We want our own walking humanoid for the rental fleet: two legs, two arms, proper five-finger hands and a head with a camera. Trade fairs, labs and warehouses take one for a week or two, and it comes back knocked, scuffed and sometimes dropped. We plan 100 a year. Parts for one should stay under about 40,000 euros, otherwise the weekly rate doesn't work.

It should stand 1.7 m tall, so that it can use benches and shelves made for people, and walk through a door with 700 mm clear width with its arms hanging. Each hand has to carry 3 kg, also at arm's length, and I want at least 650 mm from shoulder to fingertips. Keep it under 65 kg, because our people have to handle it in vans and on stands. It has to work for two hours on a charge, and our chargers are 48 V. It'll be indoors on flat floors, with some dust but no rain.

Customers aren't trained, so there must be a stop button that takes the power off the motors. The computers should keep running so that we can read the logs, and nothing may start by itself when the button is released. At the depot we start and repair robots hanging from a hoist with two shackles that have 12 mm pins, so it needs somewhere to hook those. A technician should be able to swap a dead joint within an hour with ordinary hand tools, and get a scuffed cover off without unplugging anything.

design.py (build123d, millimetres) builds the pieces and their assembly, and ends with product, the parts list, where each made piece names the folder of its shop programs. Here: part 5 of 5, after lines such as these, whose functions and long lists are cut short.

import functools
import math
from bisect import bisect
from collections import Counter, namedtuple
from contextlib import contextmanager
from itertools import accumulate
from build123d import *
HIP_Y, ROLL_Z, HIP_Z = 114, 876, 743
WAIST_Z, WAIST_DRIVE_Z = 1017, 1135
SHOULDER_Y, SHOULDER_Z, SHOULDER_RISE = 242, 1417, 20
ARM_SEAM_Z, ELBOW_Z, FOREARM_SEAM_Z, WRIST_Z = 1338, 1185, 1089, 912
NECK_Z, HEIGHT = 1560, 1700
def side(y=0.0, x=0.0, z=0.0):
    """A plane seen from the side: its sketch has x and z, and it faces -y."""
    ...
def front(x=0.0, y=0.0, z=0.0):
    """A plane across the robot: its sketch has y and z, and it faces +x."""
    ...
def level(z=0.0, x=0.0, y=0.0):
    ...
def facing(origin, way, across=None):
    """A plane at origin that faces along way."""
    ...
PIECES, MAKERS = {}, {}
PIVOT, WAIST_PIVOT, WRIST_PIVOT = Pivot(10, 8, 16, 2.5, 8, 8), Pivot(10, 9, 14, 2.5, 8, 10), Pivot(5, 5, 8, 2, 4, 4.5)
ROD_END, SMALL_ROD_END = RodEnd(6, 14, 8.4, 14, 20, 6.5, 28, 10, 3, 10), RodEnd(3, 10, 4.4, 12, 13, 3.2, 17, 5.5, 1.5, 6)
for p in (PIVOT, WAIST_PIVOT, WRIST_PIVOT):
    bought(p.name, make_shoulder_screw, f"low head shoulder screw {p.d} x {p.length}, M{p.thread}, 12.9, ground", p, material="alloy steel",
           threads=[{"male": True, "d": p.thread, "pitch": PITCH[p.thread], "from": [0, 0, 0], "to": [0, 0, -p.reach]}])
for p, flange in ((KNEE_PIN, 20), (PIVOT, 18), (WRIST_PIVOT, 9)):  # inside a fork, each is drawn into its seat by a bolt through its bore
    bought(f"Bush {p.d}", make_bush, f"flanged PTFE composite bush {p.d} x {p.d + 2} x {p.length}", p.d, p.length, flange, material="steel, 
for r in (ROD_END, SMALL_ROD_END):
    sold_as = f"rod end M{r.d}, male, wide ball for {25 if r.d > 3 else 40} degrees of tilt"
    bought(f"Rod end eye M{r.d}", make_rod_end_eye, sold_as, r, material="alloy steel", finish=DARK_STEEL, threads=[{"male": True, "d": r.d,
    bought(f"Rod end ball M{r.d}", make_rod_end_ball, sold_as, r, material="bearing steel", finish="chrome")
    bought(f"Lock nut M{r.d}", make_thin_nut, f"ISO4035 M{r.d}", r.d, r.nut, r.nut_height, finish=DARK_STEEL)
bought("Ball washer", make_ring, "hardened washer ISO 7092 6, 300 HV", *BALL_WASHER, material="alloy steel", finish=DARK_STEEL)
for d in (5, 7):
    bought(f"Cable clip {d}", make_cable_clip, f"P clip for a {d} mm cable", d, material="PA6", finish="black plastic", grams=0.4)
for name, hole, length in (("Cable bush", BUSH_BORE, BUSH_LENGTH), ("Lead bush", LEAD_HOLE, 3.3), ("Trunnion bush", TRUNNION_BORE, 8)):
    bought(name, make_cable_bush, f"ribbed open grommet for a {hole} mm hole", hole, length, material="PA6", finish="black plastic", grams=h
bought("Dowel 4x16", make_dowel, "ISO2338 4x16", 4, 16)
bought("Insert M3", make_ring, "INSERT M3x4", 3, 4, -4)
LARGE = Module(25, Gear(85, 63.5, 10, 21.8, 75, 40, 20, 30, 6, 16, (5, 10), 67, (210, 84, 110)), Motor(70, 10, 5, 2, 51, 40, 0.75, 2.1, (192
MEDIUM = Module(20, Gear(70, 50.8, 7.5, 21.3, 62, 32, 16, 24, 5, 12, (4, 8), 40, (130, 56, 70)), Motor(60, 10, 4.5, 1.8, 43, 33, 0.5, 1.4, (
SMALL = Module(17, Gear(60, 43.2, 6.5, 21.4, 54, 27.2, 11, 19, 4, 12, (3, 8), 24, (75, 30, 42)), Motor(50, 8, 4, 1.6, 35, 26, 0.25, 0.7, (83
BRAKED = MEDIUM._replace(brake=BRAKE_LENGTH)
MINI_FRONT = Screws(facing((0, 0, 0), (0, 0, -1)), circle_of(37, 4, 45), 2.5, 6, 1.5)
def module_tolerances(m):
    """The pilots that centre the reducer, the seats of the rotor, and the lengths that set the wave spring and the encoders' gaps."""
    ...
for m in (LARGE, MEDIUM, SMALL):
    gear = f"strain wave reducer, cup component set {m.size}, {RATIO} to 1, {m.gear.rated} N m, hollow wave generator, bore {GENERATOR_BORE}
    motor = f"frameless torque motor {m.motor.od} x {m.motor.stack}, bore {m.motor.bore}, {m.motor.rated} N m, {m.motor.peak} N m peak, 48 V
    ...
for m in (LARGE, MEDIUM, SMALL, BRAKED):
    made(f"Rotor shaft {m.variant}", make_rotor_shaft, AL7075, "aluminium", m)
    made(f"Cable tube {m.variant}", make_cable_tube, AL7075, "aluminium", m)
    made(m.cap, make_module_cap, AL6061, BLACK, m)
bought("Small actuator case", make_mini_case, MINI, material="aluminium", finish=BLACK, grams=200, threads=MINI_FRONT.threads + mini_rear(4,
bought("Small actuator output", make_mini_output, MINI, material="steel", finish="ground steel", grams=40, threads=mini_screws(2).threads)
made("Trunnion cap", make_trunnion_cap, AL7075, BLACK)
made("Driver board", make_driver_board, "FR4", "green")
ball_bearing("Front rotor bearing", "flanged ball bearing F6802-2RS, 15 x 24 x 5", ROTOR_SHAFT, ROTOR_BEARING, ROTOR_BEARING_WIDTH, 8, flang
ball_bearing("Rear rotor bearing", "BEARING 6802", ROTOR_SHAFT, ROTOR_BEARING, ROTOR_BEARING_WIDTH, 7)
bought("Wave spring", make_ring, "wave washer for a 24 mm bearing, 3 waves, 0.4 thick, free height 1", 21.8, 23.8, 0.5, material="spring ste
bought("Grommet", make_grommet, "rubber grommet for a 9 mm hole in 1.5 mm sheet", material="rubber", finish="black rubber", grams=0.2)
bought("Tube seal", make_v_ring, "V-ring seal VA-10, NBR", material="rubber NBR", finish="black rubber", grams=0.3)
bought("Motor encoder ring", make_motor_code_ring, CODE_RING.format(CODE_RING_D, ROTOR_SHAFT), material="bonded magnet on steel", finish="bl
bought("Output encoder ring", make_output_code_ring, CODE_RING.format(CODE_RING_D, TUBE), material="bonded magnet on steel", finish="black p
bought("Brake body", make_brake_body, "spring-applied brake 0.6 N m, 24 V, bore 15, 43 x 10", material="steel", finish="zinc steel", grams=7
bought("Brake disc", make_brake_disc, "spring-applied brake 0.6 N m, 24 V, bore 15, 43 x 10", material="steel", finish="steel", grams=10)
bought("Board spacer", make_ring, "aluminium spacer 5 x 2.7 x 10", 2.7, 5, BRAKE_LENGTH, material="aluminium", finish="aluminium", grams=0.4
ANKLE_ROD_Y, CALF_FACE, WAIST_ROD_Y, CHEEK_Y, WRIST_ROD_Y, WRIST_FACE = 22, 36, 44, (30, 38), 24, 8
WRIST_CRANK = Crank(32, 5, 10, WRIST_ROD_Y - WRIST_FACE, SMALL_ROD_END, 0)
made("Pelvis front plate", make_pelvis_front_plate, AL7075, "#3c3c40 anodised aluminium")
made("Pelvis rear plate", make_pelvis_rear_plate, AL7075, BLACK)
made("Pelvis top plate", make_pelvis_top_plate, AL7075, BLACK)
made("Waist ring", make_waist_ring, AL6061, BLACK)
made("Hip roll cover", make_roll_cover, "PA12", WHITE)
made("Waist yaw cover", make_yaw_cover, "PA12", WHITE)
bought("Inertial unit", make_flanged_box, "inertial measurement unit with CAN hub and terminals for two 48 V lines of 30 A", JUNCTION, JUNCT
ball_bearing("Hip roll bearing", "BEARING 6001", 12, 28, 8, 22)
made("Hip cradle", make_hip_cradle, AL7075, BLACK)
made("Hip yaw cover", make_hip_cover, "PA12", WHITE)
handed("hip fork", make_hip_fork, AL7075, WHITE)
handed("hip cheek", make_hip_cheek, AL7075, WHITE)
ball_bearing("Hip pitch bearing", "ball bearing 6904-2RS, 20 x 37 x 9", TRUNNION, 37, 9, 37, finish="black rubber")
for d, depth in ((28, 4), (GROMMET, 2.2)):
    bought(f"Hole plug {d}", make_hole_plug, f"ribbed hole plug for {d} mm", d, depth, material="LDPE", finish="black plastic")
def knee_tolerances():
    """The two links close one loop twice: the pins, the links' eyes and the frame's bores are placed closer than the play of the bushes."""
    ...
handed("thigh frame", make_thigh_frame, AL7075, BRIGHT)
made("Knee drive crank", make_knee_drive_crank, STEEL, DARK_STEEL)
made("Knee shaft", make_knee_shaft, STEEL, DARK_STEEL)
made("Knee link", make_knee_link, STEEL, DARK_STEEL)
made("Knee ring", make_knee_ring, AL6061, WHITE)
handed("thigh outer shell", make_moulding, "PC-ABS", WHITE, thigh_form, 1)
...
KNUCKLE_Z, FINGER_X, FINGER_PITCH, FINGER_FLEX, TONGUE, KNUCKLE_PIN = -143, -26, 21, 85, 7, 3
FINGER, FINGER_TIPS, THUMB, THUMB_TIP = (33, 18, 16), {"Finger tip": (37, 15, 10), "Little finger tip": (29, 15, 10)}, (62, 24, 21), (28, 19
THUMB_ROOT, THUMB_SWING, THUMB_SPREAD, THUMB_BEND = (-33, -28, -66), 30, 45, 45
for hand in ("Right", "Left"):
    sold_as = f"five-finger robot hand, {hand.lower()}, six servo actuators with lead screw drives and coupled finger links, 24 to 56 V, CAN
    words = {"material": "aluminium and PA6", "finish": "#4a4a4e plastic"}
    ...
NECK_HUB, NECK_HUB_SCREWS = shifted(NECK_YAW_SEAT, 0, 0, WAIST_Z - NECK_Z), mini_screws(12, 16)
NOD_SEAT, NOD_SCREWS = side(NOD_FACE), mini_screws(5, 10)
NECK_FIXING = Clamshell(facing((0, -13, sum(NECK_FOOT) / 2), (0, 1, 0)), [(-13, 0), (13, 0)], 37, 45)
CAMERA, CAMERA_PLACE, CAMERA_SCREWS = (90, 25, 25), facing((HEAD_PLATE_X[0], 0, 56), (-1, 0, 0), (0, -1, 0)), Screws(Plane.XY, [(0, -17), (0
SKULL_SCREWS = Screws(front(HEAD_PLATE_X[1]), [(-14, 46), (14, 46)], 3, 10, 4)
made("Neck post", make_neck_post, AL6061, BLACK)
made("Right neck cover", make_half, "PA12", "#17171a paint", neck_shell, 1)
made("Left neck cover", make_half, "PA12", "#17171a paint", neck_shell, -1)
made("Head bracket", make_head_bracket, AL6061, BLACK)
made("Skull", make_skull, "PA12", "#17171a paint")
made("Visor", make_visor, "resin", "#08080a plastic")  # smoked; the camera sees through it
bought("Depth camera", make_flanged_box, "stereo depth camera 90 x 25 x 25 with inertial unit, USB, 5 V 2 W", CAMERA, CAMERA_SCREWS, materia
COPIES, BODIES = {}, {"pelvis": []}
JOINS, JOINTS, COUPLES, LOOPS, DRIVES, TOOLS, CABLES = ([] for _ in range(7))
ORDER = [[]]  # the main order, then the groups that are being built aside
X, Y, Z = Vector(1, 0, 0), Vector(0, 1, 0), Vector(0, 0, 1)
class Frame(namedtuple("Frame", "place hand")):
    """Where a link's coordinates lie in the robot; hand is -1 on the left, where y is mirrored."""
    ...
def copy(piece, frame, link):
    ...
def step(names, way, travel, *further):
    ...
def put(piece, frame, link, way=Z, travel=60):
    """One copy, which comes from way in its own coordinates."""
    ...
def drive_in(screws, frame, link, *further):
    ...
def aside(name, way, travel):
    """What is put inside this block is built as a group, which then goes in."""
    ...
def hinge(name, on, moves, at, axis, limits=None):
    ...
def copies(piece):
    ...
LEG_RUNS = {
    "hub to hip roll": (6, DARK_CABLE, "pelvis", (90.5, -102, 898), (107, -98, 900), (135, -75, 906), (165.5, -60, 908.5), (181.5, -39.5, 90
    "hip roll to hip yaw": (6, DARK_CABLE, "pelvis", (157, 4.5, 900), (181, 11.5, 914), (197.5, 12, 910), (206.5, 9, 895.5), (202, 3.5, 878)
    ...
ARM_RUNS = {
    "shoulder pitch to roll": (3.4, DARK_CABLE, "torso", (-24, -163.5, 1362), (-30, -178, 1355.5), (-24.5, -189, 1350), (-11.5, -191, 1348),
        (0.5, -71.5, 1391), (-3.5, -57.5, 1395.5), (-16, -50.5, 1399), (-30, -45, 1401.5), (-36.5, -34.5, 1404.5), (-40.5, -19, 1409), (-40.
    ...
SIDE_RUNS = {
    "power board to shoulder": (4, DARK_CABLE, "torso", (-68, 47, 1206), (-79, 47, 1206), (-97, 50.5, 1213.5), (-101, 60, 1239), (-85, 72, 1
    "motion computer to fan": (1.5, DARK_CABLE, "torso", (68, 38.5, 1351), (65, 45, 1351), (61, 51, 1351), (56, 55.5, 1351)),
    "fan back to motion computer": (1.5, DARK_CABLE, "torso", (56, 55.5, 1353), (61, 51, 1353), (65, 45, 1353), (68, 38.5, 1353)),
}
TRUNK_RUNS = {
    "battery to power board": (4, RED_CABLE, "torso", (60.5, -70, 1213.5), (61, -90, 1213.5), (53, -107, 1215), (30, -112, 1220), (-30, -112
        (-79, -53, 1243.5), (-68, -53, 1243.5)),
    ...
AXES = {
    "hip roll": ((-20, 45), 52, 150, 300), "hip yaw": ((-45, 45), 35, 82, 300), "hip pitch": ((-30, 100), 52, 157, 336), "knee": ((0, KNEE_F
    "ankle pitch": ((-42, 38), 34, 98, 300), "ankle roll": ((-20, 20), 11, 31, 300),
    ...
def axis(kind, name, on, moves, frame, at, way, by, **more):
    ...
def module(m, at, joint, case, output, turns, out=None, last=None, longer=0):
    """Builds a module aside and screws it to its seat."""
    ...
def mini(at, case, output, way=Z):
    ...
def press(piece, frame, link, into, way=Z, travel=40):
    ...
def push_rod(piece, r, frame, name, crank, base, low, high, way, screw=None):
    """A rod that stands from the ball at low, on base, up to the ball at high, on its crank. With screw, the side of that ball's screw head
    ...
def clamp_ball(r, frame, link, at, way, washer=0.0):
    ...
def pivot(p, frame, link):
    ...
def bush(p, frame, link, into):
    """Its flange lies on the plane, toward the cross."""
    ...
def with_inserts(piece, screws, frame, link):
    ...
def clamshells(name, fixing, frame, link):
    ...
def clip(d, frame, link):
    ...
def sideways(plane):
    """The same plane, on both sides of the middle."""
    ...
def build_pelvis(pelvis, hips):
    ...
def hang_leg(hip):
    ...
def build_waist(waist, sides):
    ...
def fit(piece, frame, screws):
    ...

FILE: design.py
def build_torso(torso, sides):
    """Returns the motors of the two shoulders and of the neck."""
    with aside("floor", Z, 30):
        put("Torso floor", torso, "torso")
        clip(7, torso(HUB_CLIP), "torso")
    for half in sides:
        drive_in(FLOOR_SCREWS, half, "torso")
        put("Battery rail", half(RAIL_PLACE).flipped(), "torso")
        drive_in(RAIL_SCREWS, half(RAIL_PLACE), "torso")
    with aside("front plate", -X, 60):
        plate = put("Torso front plate", torso, "torso", -X)
        for y, z in BUMPERS:
            JOINS.append([put("Bumper", torso(front(-TORSO_X[0], y, BATTERY_PLACE.origin.Z + z)), "torso", travel=10), plate, "glue"])
        for place in CONTACTOR_PLACES:
            fit("Contactor", torso(place), CONTACTOR_SCREWS)
        fit("Braking resistor", torso(RESISTOR_PLACE), RESISTOR_SCREWS)
    drive_in(FLOOR_EDGE_SCREWS[0], torso, "torso")
    motors = []
    for half in sides:
        with aside(half.name("shoulder mount"), X, 110):
            put("Shoulder mount", half(PITCH_SEAT), "torso")
            motors.append(module(BRAKED, half(PITCH_SEAT), half.name("shoulder pitch"), "torso", half.name("shoulder"), half.spin(SHOULDER_AXIS)))
        drive_in(MOUNT_SCREWS[0], half(PITCH_SEAT), "torso")
    with aside("deck", Z, 30):
        put("Torso deck", torso, "torso")
        motors.append(mini(torso(NECK_YAW_SEAT), "torso", "neck", -Z))
        drive_in(NECK_YAW_SCREWS, torso(NECK_YAW_SEAT), "torso")
    drive_in(DECK_EDGE_SCREWS[0], torso, "torso")
    put("Torso rear plate", torso, "torso", X)
    for row in (FLOOR_EDGE_SCREWS[1], DECK_EDGE_SCREWS[1], MOUNT_SCREWS[1].on(PITCH_SEAT), MOUNT_SCREWS[1].on(LEFT_PITCH_SEAT)):
        drive_in(row, torso, "torso")
    step([copy("Power board spacer", torso(POWER_PLACE)(level(0, *p)), "torso") for p in POWER_SCREWS.points], -X, 20)
    with aside("power board", -X, 60):
        put("Power board", board := torso(POWER_PLACE).up(POWER_LIFT), "torso")
        put("Radio stop receiver", board(RADIO_PLACE), "torso")
        drive_in(RADIO_SCREWS, board(RADIO_PLACE), "torso")
    drive_in(POWER_SCREWS, torso(POWER_PLACE), "torso")
    fit("Vision computer", torso(VISION_PLACE), VISION_SCREWS)
    return motors


def close_torso(torso):
    with aside("chest front", -X, 220):
        chest = put("Chest front shell", torso, "torso")
        for length, points in STANDOFFS.items():
            for tip in (torso(CHEST_FRONT_SCREWS.plane)(level(-length, *p)) for p in points):
                press("Insert M3", tip, "torso", chest, Z, 8)  # knurled and melted in
                put(f"Standoff M3x{length}", tip, "torso", travel=STANDOFF_STUD + 2)
    drive_in(CHEST_FRONT_SCREWS, torso, "torso")
    fit("Motion computer", torso(MOTION_PLACE), MOTION_SCREWS)
    for place in FAN_PLACES:
        fit("Fan", torso(place), FAN_SCREWS)
    put("Battery", torso(BATTERY_PLACE), "torso", travel=130)
    fit("Battery strap", torso(BATTERY_PLACE), hat_screws(STRAP))
    with aside("button panel", X, 60):
        put("Button panel", torso(PANEL_PLACE), "torso")
        for piece, point in PANEL_PARTS.items():
            at = torso(PANEL)(level(0, *point))
            step([copy(name, at, "torso") for name in (piece, f"{piece} knob") if name in PIECES], X, 50)  # the stop button's knob is drawn fast to its body, without its 4 mm stroke
            put("Panel nut", at.up(-HAT_T - 4), "torso", -Z, 35)
    drive_in(hat_screws(PANEL_HAT), torso(PANEL_PLACE), "torso")
    put("Chest back shell", torso, "torso", X, 140)
    drive_in(CHEST_BACK_SCREWS, torso, "torso")


def build_hand(wrist):
    n, hand = wrist.name, wrist.name("hand")
    parts = [palm := copy(n("palm"), wrist, hand)]

    def digit(kind, name, on, root, pieces, length, bend, flex, holder):
        first, tip = copy(n(pieces[0]), root, name), copy(n(pieces[1]), joint := root.up(-length)(Plane.XY.rotated((-bend, 0, 0))), f"{name} tip")
        axis(kind, name, on, name, root, (0, 0, 0), -X, [holder, first])
        hinge(f"{name} tip", name, f"{name} tip", joint.point(0, 0, 0), joint.spin(-X), (0, flex))
        COUPLES.append({"follows": f"{name} tip", "drive": name, "ratio": flex / AXES[kind][0][1], "between": [tip, first], "unit": True})
        parts.extend([first, tip])

    for k, finger in enumerate(("index", "middle", "ring", "little")):
        digit("finger", n(f"{finger} finger"), hand, wrist(level(KNUCKLE_Z, FINGER_X + k * FINGER_PITCH)), ("finger", "little finger tip" if k == 3 else "finger tip"), FINGER[0], 0, 80, palm)
    root = wrist(level(THUMB_ROOT[2], *THUMB_ROOT[:2]).rotated((0, 0, 90 + THUMB_SWING)))
    parts.append(base := copy(n("thumb base"), root, n("thumb base")))
    axis("thumb swing", n("thumb swing"), hand, n("thumb base"), root, (0, 0, 0), Z, [palm, base])
    digit("thumb", n("thumb"), n("thumb base"), root(Plane.XY.rotated((THUMB_SPREAD, 0, 0))), ("thumb", "thumb tip"), THUMB[0], THUMB_BEND, 30, base)
    step(parts, -Z, 30)
    return palm


def build_forearm(wrist):
    """Returns the twist motor."""
    n, link, cross, hand = wrist.name, wrist.name("forearm"), wrist.name("wrist cross"), wrist.name("hand")
    frame, cranks = put("Forearm frame", wrist.flipped(), link), (n("upper wrist crank"), n("lower wrist crank"))
    twist = mini(wrist(TWIST_SEAT), link, n("cuff"), -Z)
    drive_in(TWIST_REAR_SCREWS, wrist(TWIST_SEAT), link)
    motors = []
    for plane, crank in zip(WRIST_SEATS, cranks):
        motors.append(mini(at := wrist(plane), link, crank))
        drive_in(MINI_FRONT, at, link)
        put("Wrist crank", at, crank, -Z, 20)
        drive_in(WRIST_CRANK_SCREWS, at, crank)
        hinge(crank, link, crank, at.point(0, 0, 0), wrist.spin(Y), (-45, 45))
    for plane in sideways(side(-WRIST_CROSS)):
        bush(WRIST_PIVOT, wrist(plane), link, frame)
    put("Wrist cross", wrist, cross, -Z)
    for plane in sideways(side(-WRIST_CROSS)):
        pivot(WRIST_PIVOT, wrist(plane), cross)
    rolls = [facing((way * WRIST_CROSS, 0, 0), (way, 0, 0)) for way in (1, -1)]
    with aside(hand, -Z, 40):
        yoke = put("Hand yoke", wrist, hand)
        for plane in rolls:
            bush(WRIST_PIVOT, wrist(plane), hand, yoke)
        palm = build_hand(wrist)
        drive_in(HAND_SCREWS, wrist, hand)
    for plane in rolls:
        pivot(WRIST_PIVOT, wrist(plane), cross)
    press("Wrist ball shaft", wrist(side(0, -WRIST_CRANK.arm)), hand, yoke)
    for piece, crank, z, way in zip(("Long wrist rod", "Short wrist rod"), cranks, WRIST_DRIVE_Z, (-1, 1)):
        low, high = ((-WRIST_CRANK.arm, way * WRIST_ROD_Y, height) for height in (0, z))
        push_rod(piece, SMALL_ROD_END, wrist, n(piece.lower()), crank, hand, low, high, Y * way)
        clamp_ball(SMALL_ROD_END, wrist, hand, low, Y * way)
        clamp_ball(SMALL_ROD_END, wrist, crank, high, Y * way)
    put("Forearm sleeve", wrist, link, travel=200)
    drive_in(SLEEVE_SCREWS, wrist, link)
    axis("wrist pitch", n("wrist pitch"), link, cross, wrist, (0, 0, 0), Y, motors[0], **{"with": n("wrist roll")})
    axis("wrist roll", n("wrist roll"), cross, hand, wrist, (0, 0, 0), X, motors[1], **{"with": n("wrist pitch")})
    TOOLS.append({"on": palm, "at": wrist.point(0, -40, -120), "payload_kg": 3})
    return twist


def build_arm(shoulder, pitch_motor):
    n, elbow, bracket = shoulder.name, shoulder.up(-ELBOW_DROP), shoulder(BRACKET_PLACE)
    root, yoke, arm, cuff = n("shoulder"), n("shoulder yoke"), n("upper arm"), n("cuff")
    part = put("Shoulder bracket", bracket(Plane.XY.rotated((90 - 90 * shoulder.hand, 0, 0))), root, Y * shoulder.hand)
    drive_in(BRACKET_PITCH_SCREWS, bracket(BRACKET_PITCH_HUB), root)
    axis("shoulder pitch", n("shoulder pitch"), "torso", root, shoulder, (0, 0, 0), SHOULDER_AXIS, pitch_motor, brake=True)
    with aside(n("arm"), X, 130):
        put("Arm tube", at := shoulder(ARM_YAW_SEAT), arm)
        axis("arm yaw", n("arm yaw"), yoke, arm, shoulder, (0, 0, 0), Z, module(SMALL, at, n("arm yaw"), arm, yoke, -shoulder.spin(Z)))
        holder = put("Shoulder yoke", shoulder, yoke)
        press("Cable bush", shoulder.up(YOKE_FOOT[1]), yoke, holder, travel=12)
        drive_in(YOKE_SCREWS, at, yoke)
        by = module(BRAKED, shoulder(ARM_ROLL_SEAT), n("shoulder roll"), yoke, root, -shoulder.spin(X), bracket(BRACKET_ROLL_HUB))
        axis("shoulder roll", n("shoulder roll"), root, yoke, shoulder, (0, 0, 0), X, by, brake=True)
        with aside(n("elbow housing"), -Z, 30):
            put("Elbow housing", elbow.flipped(), arm)
            axis("elbow", n("elbow"), arm, cuff, elbow, (0, 0, 0), Y, module(SMALL, elbow(ELBOW_SEAT), n("elbow"), arm, cuff, elbow.spin(Y)))
        for row in TUBE_SCREWS:
            drive_in(row, elbow, arm)
        clamshells("arm", ARM_FIXING, elbow, arm)
        with aside(n("forearm"), elbow.way(Y), 100):
            by = build_forearm(wrist := elbow.up(WRIST_Z - ELBOW_Z))
            put("Elbow bracket", elbow.flipped(), cuff)
            drive_in(TWIST_SCREWS, elbow(TWIST_HUB), cuff)
        drive_in(ELBOW_SCREWS, elbow(ELBOW_SEAT), cuff)
        axis("forearm twist", n("forearm twist"), cuff, n("forearm"), wrist, (0, 0, TWIST_Z), Z, by)
        clamshells("cuff", CUFF_FIXING, elbow, cuff)
        clamshells("shoulder", SHOULDER_FIXING, shoulder, yoke)
    drive_in(BRACKET_ROLL_SCREWS, bracket(BRACKET_ROLL_HUB), root)
    JOINS.append([put("Shoulder cap", bracket(facing((BRACKET_X[1], 0, 0), -X, Y)), root), part, "snap"])


def build_head(neck, yaw_motor):
    put("Neck post", neck, "neck")
    drive_in(NECK_HUB_SCREWS, neck(NECK_HUB), "neck")
    by = mini(neck(NOD_SEAT), "neck", "head")
    drive_in(MINI_FRONT, neck(NOD_SEAT), "neck")
    put("Head bracket", neck, "head", Y)
    drive_in(NOD_SCREWS, neck(NOD_SEAT), "head")
    with_inserts("Left neck cover", NECK_FIXING.screws, neck, "neck")
    put("Right neck cover", neck, "neck", Y)
    drive_in(NECK_FIXING.screws, neck, "neck")
    axis("neck yaw", "neck yaw", "torso", "neck", neck, (0, 0, 0), Z, yaw_motor)
    axis("neck pitch", "neck pitch", "neck", "head", neck, (0, 0, 0), Y, by)


def close_head(neck):
    skull = put("Skull", neck, "head", travel=170)
    drive_in(SKULL_SCREWS, neck, "head")
    step([copy("Depth camera", neck(CAMERA_PLACE), "head")], -X, 10, -Z * 22, -X * 90)
    drive_in(CAMERA_SCREWS, neck(CAMERA_PLACE), "head")
    JOINS.append([put("Visor", neck, "head", -X, 120), skull, "snap"])


def lay_cable(frame, d, finish, *run):
    links, points = [], []
    for item in run:
        if isinstance(item, str):
            link = item if item in BODIES else frame.name(item)
        else:
            links.append(link)
            points.append(frame.point(item))
    ways = [((b - p).normalized() if b != p else Vector()) + ((p - a).normalized() if a != p else Vector()) for a, p, b in zip([points[0], *points], points, [*points[1:], points[-1]])]
    CABLES.append({"d": d, "finish": finish, "through": [[link, p, way.normalized()] for link, p, way in zip(links, points, ways)]})


def build_robot():
    mirrored = lambda y, z: [Frame(Pos(0, hand * y, z), hand) for hand in (1, -1)]
    hips, halves, neck = mirrored(HIP_Y, ROLL_Z), mirrored(0, WAIST_Z), Frame(Pos(0, 0, NECK_Z), 1)
    build_pelvis(Frame(Pos(0, 0, ROLL_Z), 1), hips)
    for hip in hips:
        hang_leg(hip)
    build_waist(halves[0], halves)
    *shoulder_motors, neck_motor = build_torso(halves[0], halves)
    build_head(neck, neck_motor)
    close_torso(halves[0])
    close_head(neck)
    for shoulder, by in zip(mirrored(SHOULDER_Y, SHOULDER_Z), shoulder_motors):
        build_arm(shoulder, by)
    for runs, frames in ((LEG_RUNS, mirrored(HIP_Y, 0)), (ARM_RUNS, mirrored(SHOULDER_Y, 0)), (SIDE_RUNS, mirrored(0, 0)), (TRUNK_RUNS, mirrored(0, 0)[:1])):
        for frame in frames:
            for run in runs.values():
                lay_cable(frame, *run)


def plain(value):
    """Vectors as lists of numbers."""
    if isinstance(value, dict):
        return {key: plain(v) for key, v in value.items()}
    if isinstance(value, (list, tuple, Vector)):
        return [plain(v) for v in value]
    return round(value, 5) if isinstance(value, float) else value


def stride(lead, trail):
    way = 1 if lead == "Right" else -1
    return {f"{lead} hip pitch": 45, f"{lead} knee": 65, f"{lead} ankle pitch": 12, f"{lead} hip yaw": 8, f"{lead} hip roll": 4, f"{lead} ankle roll": -4,
            f"{trail} hip pitch": -12, f"{trail} knee": 12, f"{trail} ankle pitch": 20, f"{trail} hip yaw": 0, f"{trail} hip roll": 0, f"{trail} ankle roll": 0,
            f"{lead} shoulder pitch": -20, f"{lead} elbow": 15, f"{trail} shoulder pitch": 25, f"{trail} elbow": 45,
            "Right shoulder roll": 8, "Left shoulder roll": 8, "waist yaw": 8 * way, "waist roll": 3 * way}


def each_side(values):
    return {f"{hand} {joint}": value for hand in ("Right", "Left") for joint, value in values.items()}


def grip(share):
    return each_side({**{f"{finger} finger": share * 60 for finger in ("index", "middle", "ring", "little")}, "thumb swing": share * 55, "thumb": share * 15})


STAND = each_side({"hip pitch": 0, "knee": 0, "ankle pitch": 0, "hip yaw": 0, "hip roll": 0, "ankle roll": 0})
REACH = each_side({"shoulder pitch": 40, "shoulder roll": 6, "arm yaw": 12, "elbow": 45, "forearm twist": 0, "wrist pitch": -15, "wrist roll": 0})
CARRY = each_side({"shoulder pitch": 20, "elbow": 90, "forearm twist": -45, "wrist pitch": 15, "wrist roll": 15})

if __name__ == "__main__":
    build_robot()
    assembly = Compound(children=[
        *copies("Pelvis rear plate"),  # Pelvis rear plate
        *copies("Motor housing 25"),  # Motor housing 25
        *copies("Motor stator 25"),  # Motor stator 25
        *copies("Rotor shaft 25"),  # Rotor shaft 25
        *copies("Motor rotor 25"),  # Motor rotor 25
        *copies("Front rotor bearing outer ring"),  # Front rotor bearing outer ring
        *copies("Front rotor bearing inner ring"),  # Front rotor bearing inner ring
        *copies("Rear rotor bearing outer ring"),  # Rear rotor bearing outer ring
        *copies("Rear rotor bearing inner ring"),  # Rear rotor bearing inner ring
        *copies("Wave spring"),  # Wave spring
        *copies("End plate 25"),  # End plate 25
        *copies("Lead bush"),  # Lead bush
        *copies("Screw M3x8, nylon patch"),  # Screw M3x8, nylon patch
        *copies("Wave generator 25"),  # Wave generator 25
        *copies("Output bearing outer ring 25"),  # Output bearing outer ring 25
        *copies("Output bearing inner ring 25"),  # Output bearing inner ring 25
        *copies("Dowel 5x10"),  # Dowel 5x10
        *copies("Flexspline 25"),  # Flexspline 25
        *copies("Cable tube 25"),  # Cable tube 25
        *copies("Screw M6x16, nylon patch"),  # Screw M6x16, nylon patch
        *copies("Tube seal"),  # Tube seal
        *copies("Gear housing 25"),  # Gear housing 25
        *copies("Circular spline 25"),  # Circular spline 25
        *copies("Screw M4x45, nylon patch"),  # Screw M4x45, nylon patch
        *copies("Motor encoder ring"),  # Motor encoder ring
        *copies("Driver board"),  # Driver board
        *copies("Output encoder ring"),  # Output encoder ring
        *copies("Module cap 73"),  # Module cap 73
        *copies("Screw M2.5x8, nylon patch"),  # Screw M2.5x8, nylon patch
        *copies("Grommet"),  # Grommet
        *copies("Screw M4x55, nylon patch"),  # Screw M4x55, nylon patch
        *copies("Hip roll cover"),  # Hip roll cover
        *copies("Screw M3x10, nylon patch"),  # Screw M3x10, nylon patch
        *copies("Hip cradle"),  # Hip cradle
        *copies("Screw M5x35, nylon patch"),  # Screw M5x35, nylon patch
        *copies("Motor housing 20"),  # Motor housing 20
        *copies("Motor stator 20"),  # Motor stator 20
        *copies("Rotor shaft 20"),  # Rotor shaft 20
        *copies("Motor rotor 20"),  # Motor rotor 20
        *copies("End plate 20"),  # End plate 20
        *copies("Wave generator 20"),  # Wave generator 20
        *copies("Output bearing outer ring 20"),  # Output bearing outer ring 20
        *copies("Output bearing inner ring 20"),  # Output bearing inner ring 20
        *copies("Dowel 4x8"),  # Dowel 4x8
        *copies("Flexspline 20"),  # Flexspline 20
        *copies("Cable tube 20"),  # Cable tube 20
        *copies("Screw M5x12, nylon patch"),  # Screw M5x12, nylon patch
        *copies("Gear housing 20"),  # Gear housing 20
        *copies("Circular spline 20"),  # Circular spline 20
        *copies("Screw M3x35, nylon patch"),  # Screw M3x35, nylon patch
        *copies("Screw M3x45, nylon patch"),  # Screw M3x45, nylon patch
        *copies("Hip yaw cover"),  # Hip yaw cover
        *copies("Screw M3x6, nylon patch"),  # Screw M3x6, nylon patch
        *copies("Right hip fork"),  # Right hip fork
        *copies("Hip pitch bearing outer ring"),  # Hip pitch bearing outer ring
        *copies("Hip pitch bearing inner ring"),  # Hip pitch bearing inner ring
        *copies("Screw M4x16, nylon patch"),  # Screw M4x16, nylon patch
        *copies("Left hip fork"),  # Left hip fork
        *copies("Pelvis top plate"),  # Pelvis top plate
        *copies("Dowel 4x16"),  # Dowel 4x16
        *copies("Waist yaw cover"),  # Waist yaw cover
        *copies("Screw M5x16, nylon patch"),  # Screw M5x16, nylon patch
        *copies("Pelvis front plate"),  # Pelvis front plate
        *copies("Hip roll bearing outer ring"),  # Hip roll bearing outer ring
        *copies("Hip roll bearing inner ring"),  # Hip roll bearing inner ring
        *copies("Inertial unit"),  # Inertial unit
        *copies("Waist ring"),  # Waist ring
        *copies("Dowel 4x22"),  # Dowel 4x22
        *copies("Screw M4x35, nylon patch"),  # Screw M4x35, nylon patch
        *copies("Right thigh frame"),  # Right thigh frame
        *copies("Screw M2.5x6, nylon patch"),  # Screw M2.5x6, nylon patch
        *copies("Trunnion cap"),  # Trunnion cap
        *copies("Trunnion bush"),  # Trunnion bush
        *copies("Screw M3x14, nylon patch"),  # Screw M3x14, nylon patch
        *copies("Hole plug 9"),  # Hole plug 9
        *copies("Knee drive crank"),  # Knee drive crank
        *copies("Screw M5x10, nylon patch"),  # Screw M5x10, nylon patch
        *copies("Right shin frame"),  # Right shin frame
        *copies("Motor housing 17"),  # Motor housing 17
        *copies("Motor stator 17"),  # Motor stator 17
        *copies("Rotor shaft 17"),  # Rotor shaft 17
        *copies("Motor rotor 17"),  # Motor rotor 17
        *copies("End plate 17"),  # End plate 17
        *copies("Wave generator 17"),  # Wave generator 17
        *copies("Output bearing outer ring 17"),  # Output bearing outer ring 17
        *copies("Output bearing inner ring 17"),  # Output bearing inner ring 17
        *copies("Dowel 3x8"),  # Dowel 3x8
        *copies("Flexspline 17"),  # Flexspline 17
        *copies("Cable tube 17"),  # Cable tube 17
        *copies("Screw M4x12, nylon patch"),  # Screw M4x12, nylon patch
        *copies("Gear housing 17"),  # Gear housing 17
        *copies("Circular spline 17"),  # Circular spline 17
        *copies("Module cap 63"),  # Module cap 63
        *copies("Bush 10"),  # Bush 10
        *copies("Ankle cross"),  # Ankle cross
        *copies("Shoulder screw 10x8, thread lock"),  # Shoulder screw 10x8, thread lock
        *copies("Ankle bracket"),  # Ankle bracket
        *copies("Heel shaft"),  # Heel shaft
        *copies("Foot plate"),  # Foot plate
        *copies("Foot cover"),  # Foot cover
        *copies("Screw M5x14, nylon patch"),  # Screw M5x14, nylon patch
        *copies("Sole"),  # Sole
        *copies("Right shin outer shell"),  # Right shin outer shell
        *copies("Insert M3"),  # Insert M3
        *copies("Right shin inner shell"),  # Right shin inner shell
        *copies("Ankle crank"),  # Ankle crank
        *copies("Screw M4x14, nylon patch"),  # Screw M4x14, nylon patch
        *copies("Ball washer"),  # Ball washer
        *copies("Short ankle rod"),  # Short ankle rod
        *copies("Lock nut M6"),  # Lock nut M6
        *copies("Rod end eye M6"),  # Rod end eye M6
        *copies("Rod end ball M6"),  # Rod end ball M6
        *copies("Screw M6x25, nylon patch"),  # Screw M6x25, nylon patch
        *copies("Long ankle rod"),  # Long ankle rod
        *copies("Knee shaft"),  # Knee shaft
        *copies("Knee bearing outer ring"),  # Knee bearing outer ring
        *copies("Knee bearing inner ring"),  # Knee bearing inner ring
        *copies("Knee key"),  # Knee key
        *copies("Knee circlip"),  # Knee circlip
        *copies("Screw M5x20, nylon patch"),  # Screw M5x20, nylon patch
        *copies("Knee ring"),  # Knee ring
        *copies("Screw M2.5x14, nylon patch"),  # Screw M2.5x14, nylon patch
        *copies("Knee link"),  # Knee link
        *copies("Bush 12"),  # Bush 12
        *copies("Knee pin screw, nylon patch"),  # Knee pin screw, nylon patch
        *copies("Cable clip 5"),  # Cable clip 5
        *copies("Right thigh inner shell"),  # Right thigh inner shell
        *copies("Right thigh outer shell"),  # Right thigh outer shell
        *copies("Right hip cheek"),  # Right hip cheek
        *copies("Screw M5x18, nylon patch"),  # Screw M5x18, nylon patch
        *copies("Hole plug 28"),  # Hole plug 28
        *copies("Left thigh frame"),  # Left thigh frame
        *copies("Left shin frame"),  # Left shin frame
        *copies("Left shin outer shell"),  # Left shin outer shell
        *copies("Left shin inner shell"),  # Left shin inner shell
        *copies("Left thigh inner shell"),  # Left thigh inner shell
        *copies("Left thigh outer shell"),  # Left thigh outer shell
        *copies("Left hip cheek"),  # Left hip cheek
        *copies("Turntable"),  # Turntable
        *copies("Cable bush"),  # Cable bush
        *copies("Waist base"),  # Waist base
        *copies("Screw M4x25, nylon patch"),  # Screw M4x25, nylon patch
        *copies("Gimbal block"),  # Gimbal block
        *copies("Waist bearing outer ring"),  # Waist bearing outer ring
        *copies("Waist bearing inner ring"),  # Waist bearing inner ring
        *copies("Shoulder screw 10x9, thread lock"),  # Shoulder screw 10x9, thread lock
        *copies("Ball bracket"),  # Ball bracket
        *copies("Waist ball shaft"),  # Waist ball shaft
        *copies("Waist cheek"),  # Waist cheek
        *copies("Waist crank"),  # Waist crank
        *copies("Waist rod"),  # Waist rod
        *copies("Torso floor"),  # Torso floor
        *copies("Cable clip 7"),  # Cable clip 7

        *copies("Battery rail"),  # Battery rail
        *copies("Screw M4x8, nylon patch"),  # Screw M4x8, nylon patch
        *copies("Torso front plate"),  # Torso front plate
        *copies("Bumper"),  # Bumper
        *copies("Contactor"),  # Contactor
        *copies("Braking resistor"),  # Braking resistor
        *copies("Shoulder mount"),  # Shoulder mount
        *copies("Rotor shaft 20B"),  # Rotor shaft 20B
        *copies("Cable tube 20B"),  # Cable tube 20B
        *copies("Brake body"),  # Brake body
        *copies("Brake disc"),  # Brake disc
        *copies("Screw M2.5x10, nylon patch"),  # Screw M2.5x10, nylon patch
        *copies("Board spacer"),  # Board spacer
        *copies("Module cap 73B"),  # Module cap 73B
        *copies("Screw M2.5x20, nylon patch"),  # Screw M2.5x20, nylon patch
        *copies("Torso deck"),  # Torso deck
        *copies("Small actuator case"),  # Small actuator case
        *copies("Small actuator output"),  # Small actuator output
        *copies("Torso rear plate"),  # Torso rear plate
        *copies("Power board spacer"),  # Power board spacer
        *copies("Power board"),  # Power board
        *copies("Radio stop receiver"),  # Radio stop receiver
        *copies("Screw M3x12, nylon patch"),  # Screw M3x12, nylon patch
        *copies("Vision computer"),  # Vision computer
        *copies("Neck post"),  # Neck post
        *copies("Screw M3x16, nylon patch"),  # Screw M3x16, nylon patch
        *copies("Head bracket"),  # Head bracket
        *copies("Left neck cover"),  # Left neck cover
        *copies("Right neck cover"),  # Right neck cover
        *copies("Chest front shell"),  # Chest front shell
        *copies("Standoff M3x45"),  # Standoff M3x45
        *copies("Standoff M3x30"),  # Standoff M3x30
        *copies("Motion computer"),  # Motion computer
        *copies("Fan"),  # Fan
        *copies("Battery"),  # Battery
        *copies("Battery strap"),  # Battery strap
        *copies("Button panel"),  # Button panel
        *copies("Stop button"),  # Stop button
        *copies("Stop button knob"),  # Stop button knob
        *copies("Panel nut"),  # Panel nut
        *copies("Charge socket"),  # Charge socket
        *copies("Power button"),  # Power button
        *copies("Chest back shell"),  # Chest back shell
        *copies("Skull"),  # Skull
        *copies("Depth camera"),  # Depth camera
        *copies("Visor"),  # Visor
        *copies("Shoulder bracket"),  # Shoulder bracket
        *copies("Arm tube"),  # Arm tube
        *copies("Shoulder yoke"),  # Shoulder yoke
        *copies("Elbow housing"),  # Elbow housing
        *copies("Screw M4x10, nylon patch"),  # Screw M4x10, nylon patch
        *copies("Right arm outer shell"),  # Right arm outer shell
        *copies("Right arm inner shell"),  # Right arm inner shell
        *copies("Forearm frame"),  # Forearm frame
        *copies("Wrist crank"),  # Wrist crank
        *copies("Bush 5"),  # Bush 5
        *copies("Wrist cross"),  # Wrist cross
        *copies("Shoulder screw 5x5, thread lock"),  # Shoulder screw 5x5, thread lock
        *copies("Hand yoke"),  # Hand yoke
        *copies("Right palm"),  # Right palm
        *copies("Right finger"),  # Right finger
        *copies("Right finger tip"),  # Right finger tip
        *copies("Right little finger tip"),  # Right little finger tip
        *copies("Right thumb base"),  # Right thumb base
        *copies("Right thumb"),  # Right thumb
        *copies("Right thumb tip"),  # Right thumb tip
        *copies("Wrist ball shaft"),  # Wrist ball shaft
        *copies("Long wrist rod"),  # Long wrist rod
        *copies("Lock nut M3"),  # Lock nut M3
        *copies("Rod end eye M3"),  # Rod end eye M3
        *copies("Rod end ball M3"),  # Rod end ball M3
        *copies("Short wrist rod"),  # Short wrist rod
        *copies("Forearm sleeve"),  # Forearm sleeve
        *copies("Elbow bracket"),  # Elbow bracket
        *copies("Screw M3x25, nylon patch"),  # Screw M3x25, nylon patch
        *copies("Right cuff outer shell"),  # Right cuff outer shell
        *copies("Right cuff inner shell"),  # Right cuff inner shell
        *copies("Right shoulder outer shell"),  # Right shoulder outer shell
        *copies("Right shoulder inner shell"),  # Right shoulder inner shell
        *copies("Shoulder cap"),  # Shoulder cap
        *copies("Left arm outer shell"),  # Left arm outer shell
        *copies("Left arm inner shell"),  # Left arm inner shell
        *copies("Left palm"),  # Left palm
        *copies("Left finger"),  # Left finger
        *copies("Left finger tip"),  # Left finger tip
        *copies("Left little finger tip"),  # Left little finger tip
        *copies("Left thumb base"),  # Left thumb base
        *copies("Left thumb"),  # Left thumb
        *copies("Left thumb tip"),  # Left thumb tip
        *copies("Left cuff outer shell"),  # Left cuff outer shell
        *copies("Left cuff inner shell"),  # Left cuff inner shell
        *copies("Left shoulder outer shell"),  # Left shoulder outer shell
        *copies("Left shoulder inner shell"),  # Left shoulder inner shell
    ])
    product = plain({
        "name": "bipedal humanoid robot",
        "yearly": 100,
        "pieces": {name: PIECES[name] for name in COPIES},
        "bodies": BODIES,
        "joins": JOINS,
        "joints": JOINTS,
        "loops": LOOPS,
        "couples": COUPLES,
        "drives": DRIVES,
        "tools": TOOLS,
        "balances": True,
        # Supply: the battery gives 48 V, 6 A on average and 60 A at peak, through 6 mm2 to the power board and its 60 A fuse; the controller keeps the sum of all drives under that.
        #   The power button switches the battery's own protection on and off; the charge socket feeds it, through that protection.
        # Drive rail, 48 V, 60 A: through two contactors in series (10 mm2), each with its coil on one contact of the stop button and one of the radio stop's receiver, in series. They hold themselves by their auxiliary
        #   contacts, so that nothing starts when the button is released; the motion computer tries each for welding and charges the rail from the link between them, through a resistor, before it closes both.
        #   A chopper puts the braking resistor across the rail at 55.8 V. Each outlet has its own fuse:
        #   each leg (30 A, and 52 A for a second with hip pitch and knee at their peak): its own pair of 2.5 mm2 through the trunk and the pelvis hub to hip roll, hip yaw,
        #     hip pitch and knee, then 1.5 mm2 to both ankle drives (9 A each at peak); waist yaw (17 A at peak) hangs on the right leg's pair at the hub;
        #   each arm (15 A, and 26 A for a second): 1 mm2 to shoulder pitch, 0.75 to shoulder roll, arm yaw and elbow, 0.5 to twist, both wrist drives and the hand;
        #   both waist drives (15 A together, and 17 A each for a second; 1.5 mm2); neck (5 A, 0.5 mm2): yaw, then pitch.
        # Every module's driver board (30 A) feeds its motor (26, 17 and 9 A at peak in the three sizes) and, at the shoulders, its brake, and reads both encoders and the thermistor.
        #   The lugs of the lead in and the lead out share its two screw terminals, and CAN has two keyed plugs; all are reached through the cap's window.
        # Logic rail, 48 V, 3 A: ahead of the contactors, to both computers and the radio stop's receiver. The motion computer feeds the fans and runs CAN, through
        #   the power board, along each drive cable, and to the inertial unit. The vision computer feeds the camera with 5 V, 0.4 A by USB.
        # The harness is made beforehand: its lugs and CAN plugs pass the 8 mm bores one after the other. The order has no word for it: each run is threaded before its joint is closed
        "cables": CABLES,
        "order": ORDER[0],
        "show": [
            {"move": stride("Right", "Left"), "seconds": 1},
            {"move": stride("Left", "Right"), "seconds": 1},
            {"move": {**STAND, **REACH, "waist yaw": 0, "waist roll": 0, "waist pitch": -15, "neck pitch": -15}, "seconds": 1.3},
            {"move": grip(1), "seconds": 0.6},
            {"move": {**CARRY, "waist pitch": 0, "waist yaw": 35, "neck pitch": 5, "neck yaw": 30}, "seconds": 1.4},
            {"move": {**grip(0), "neck yaw": -25}, "seconds": 0.7},
        ],
        "tolerances": {name: sizes for some in (*map(module_tolerances, (LARGE, MEDIUM, SMALL, BRAKED)), knee_tolerances()) for name, sizes in some.items()},
        "spec": {"size": [None, None, HEIGHT], "grams": 55000, "volts": 48, "watts": 280, "run_hours": 2},
    })
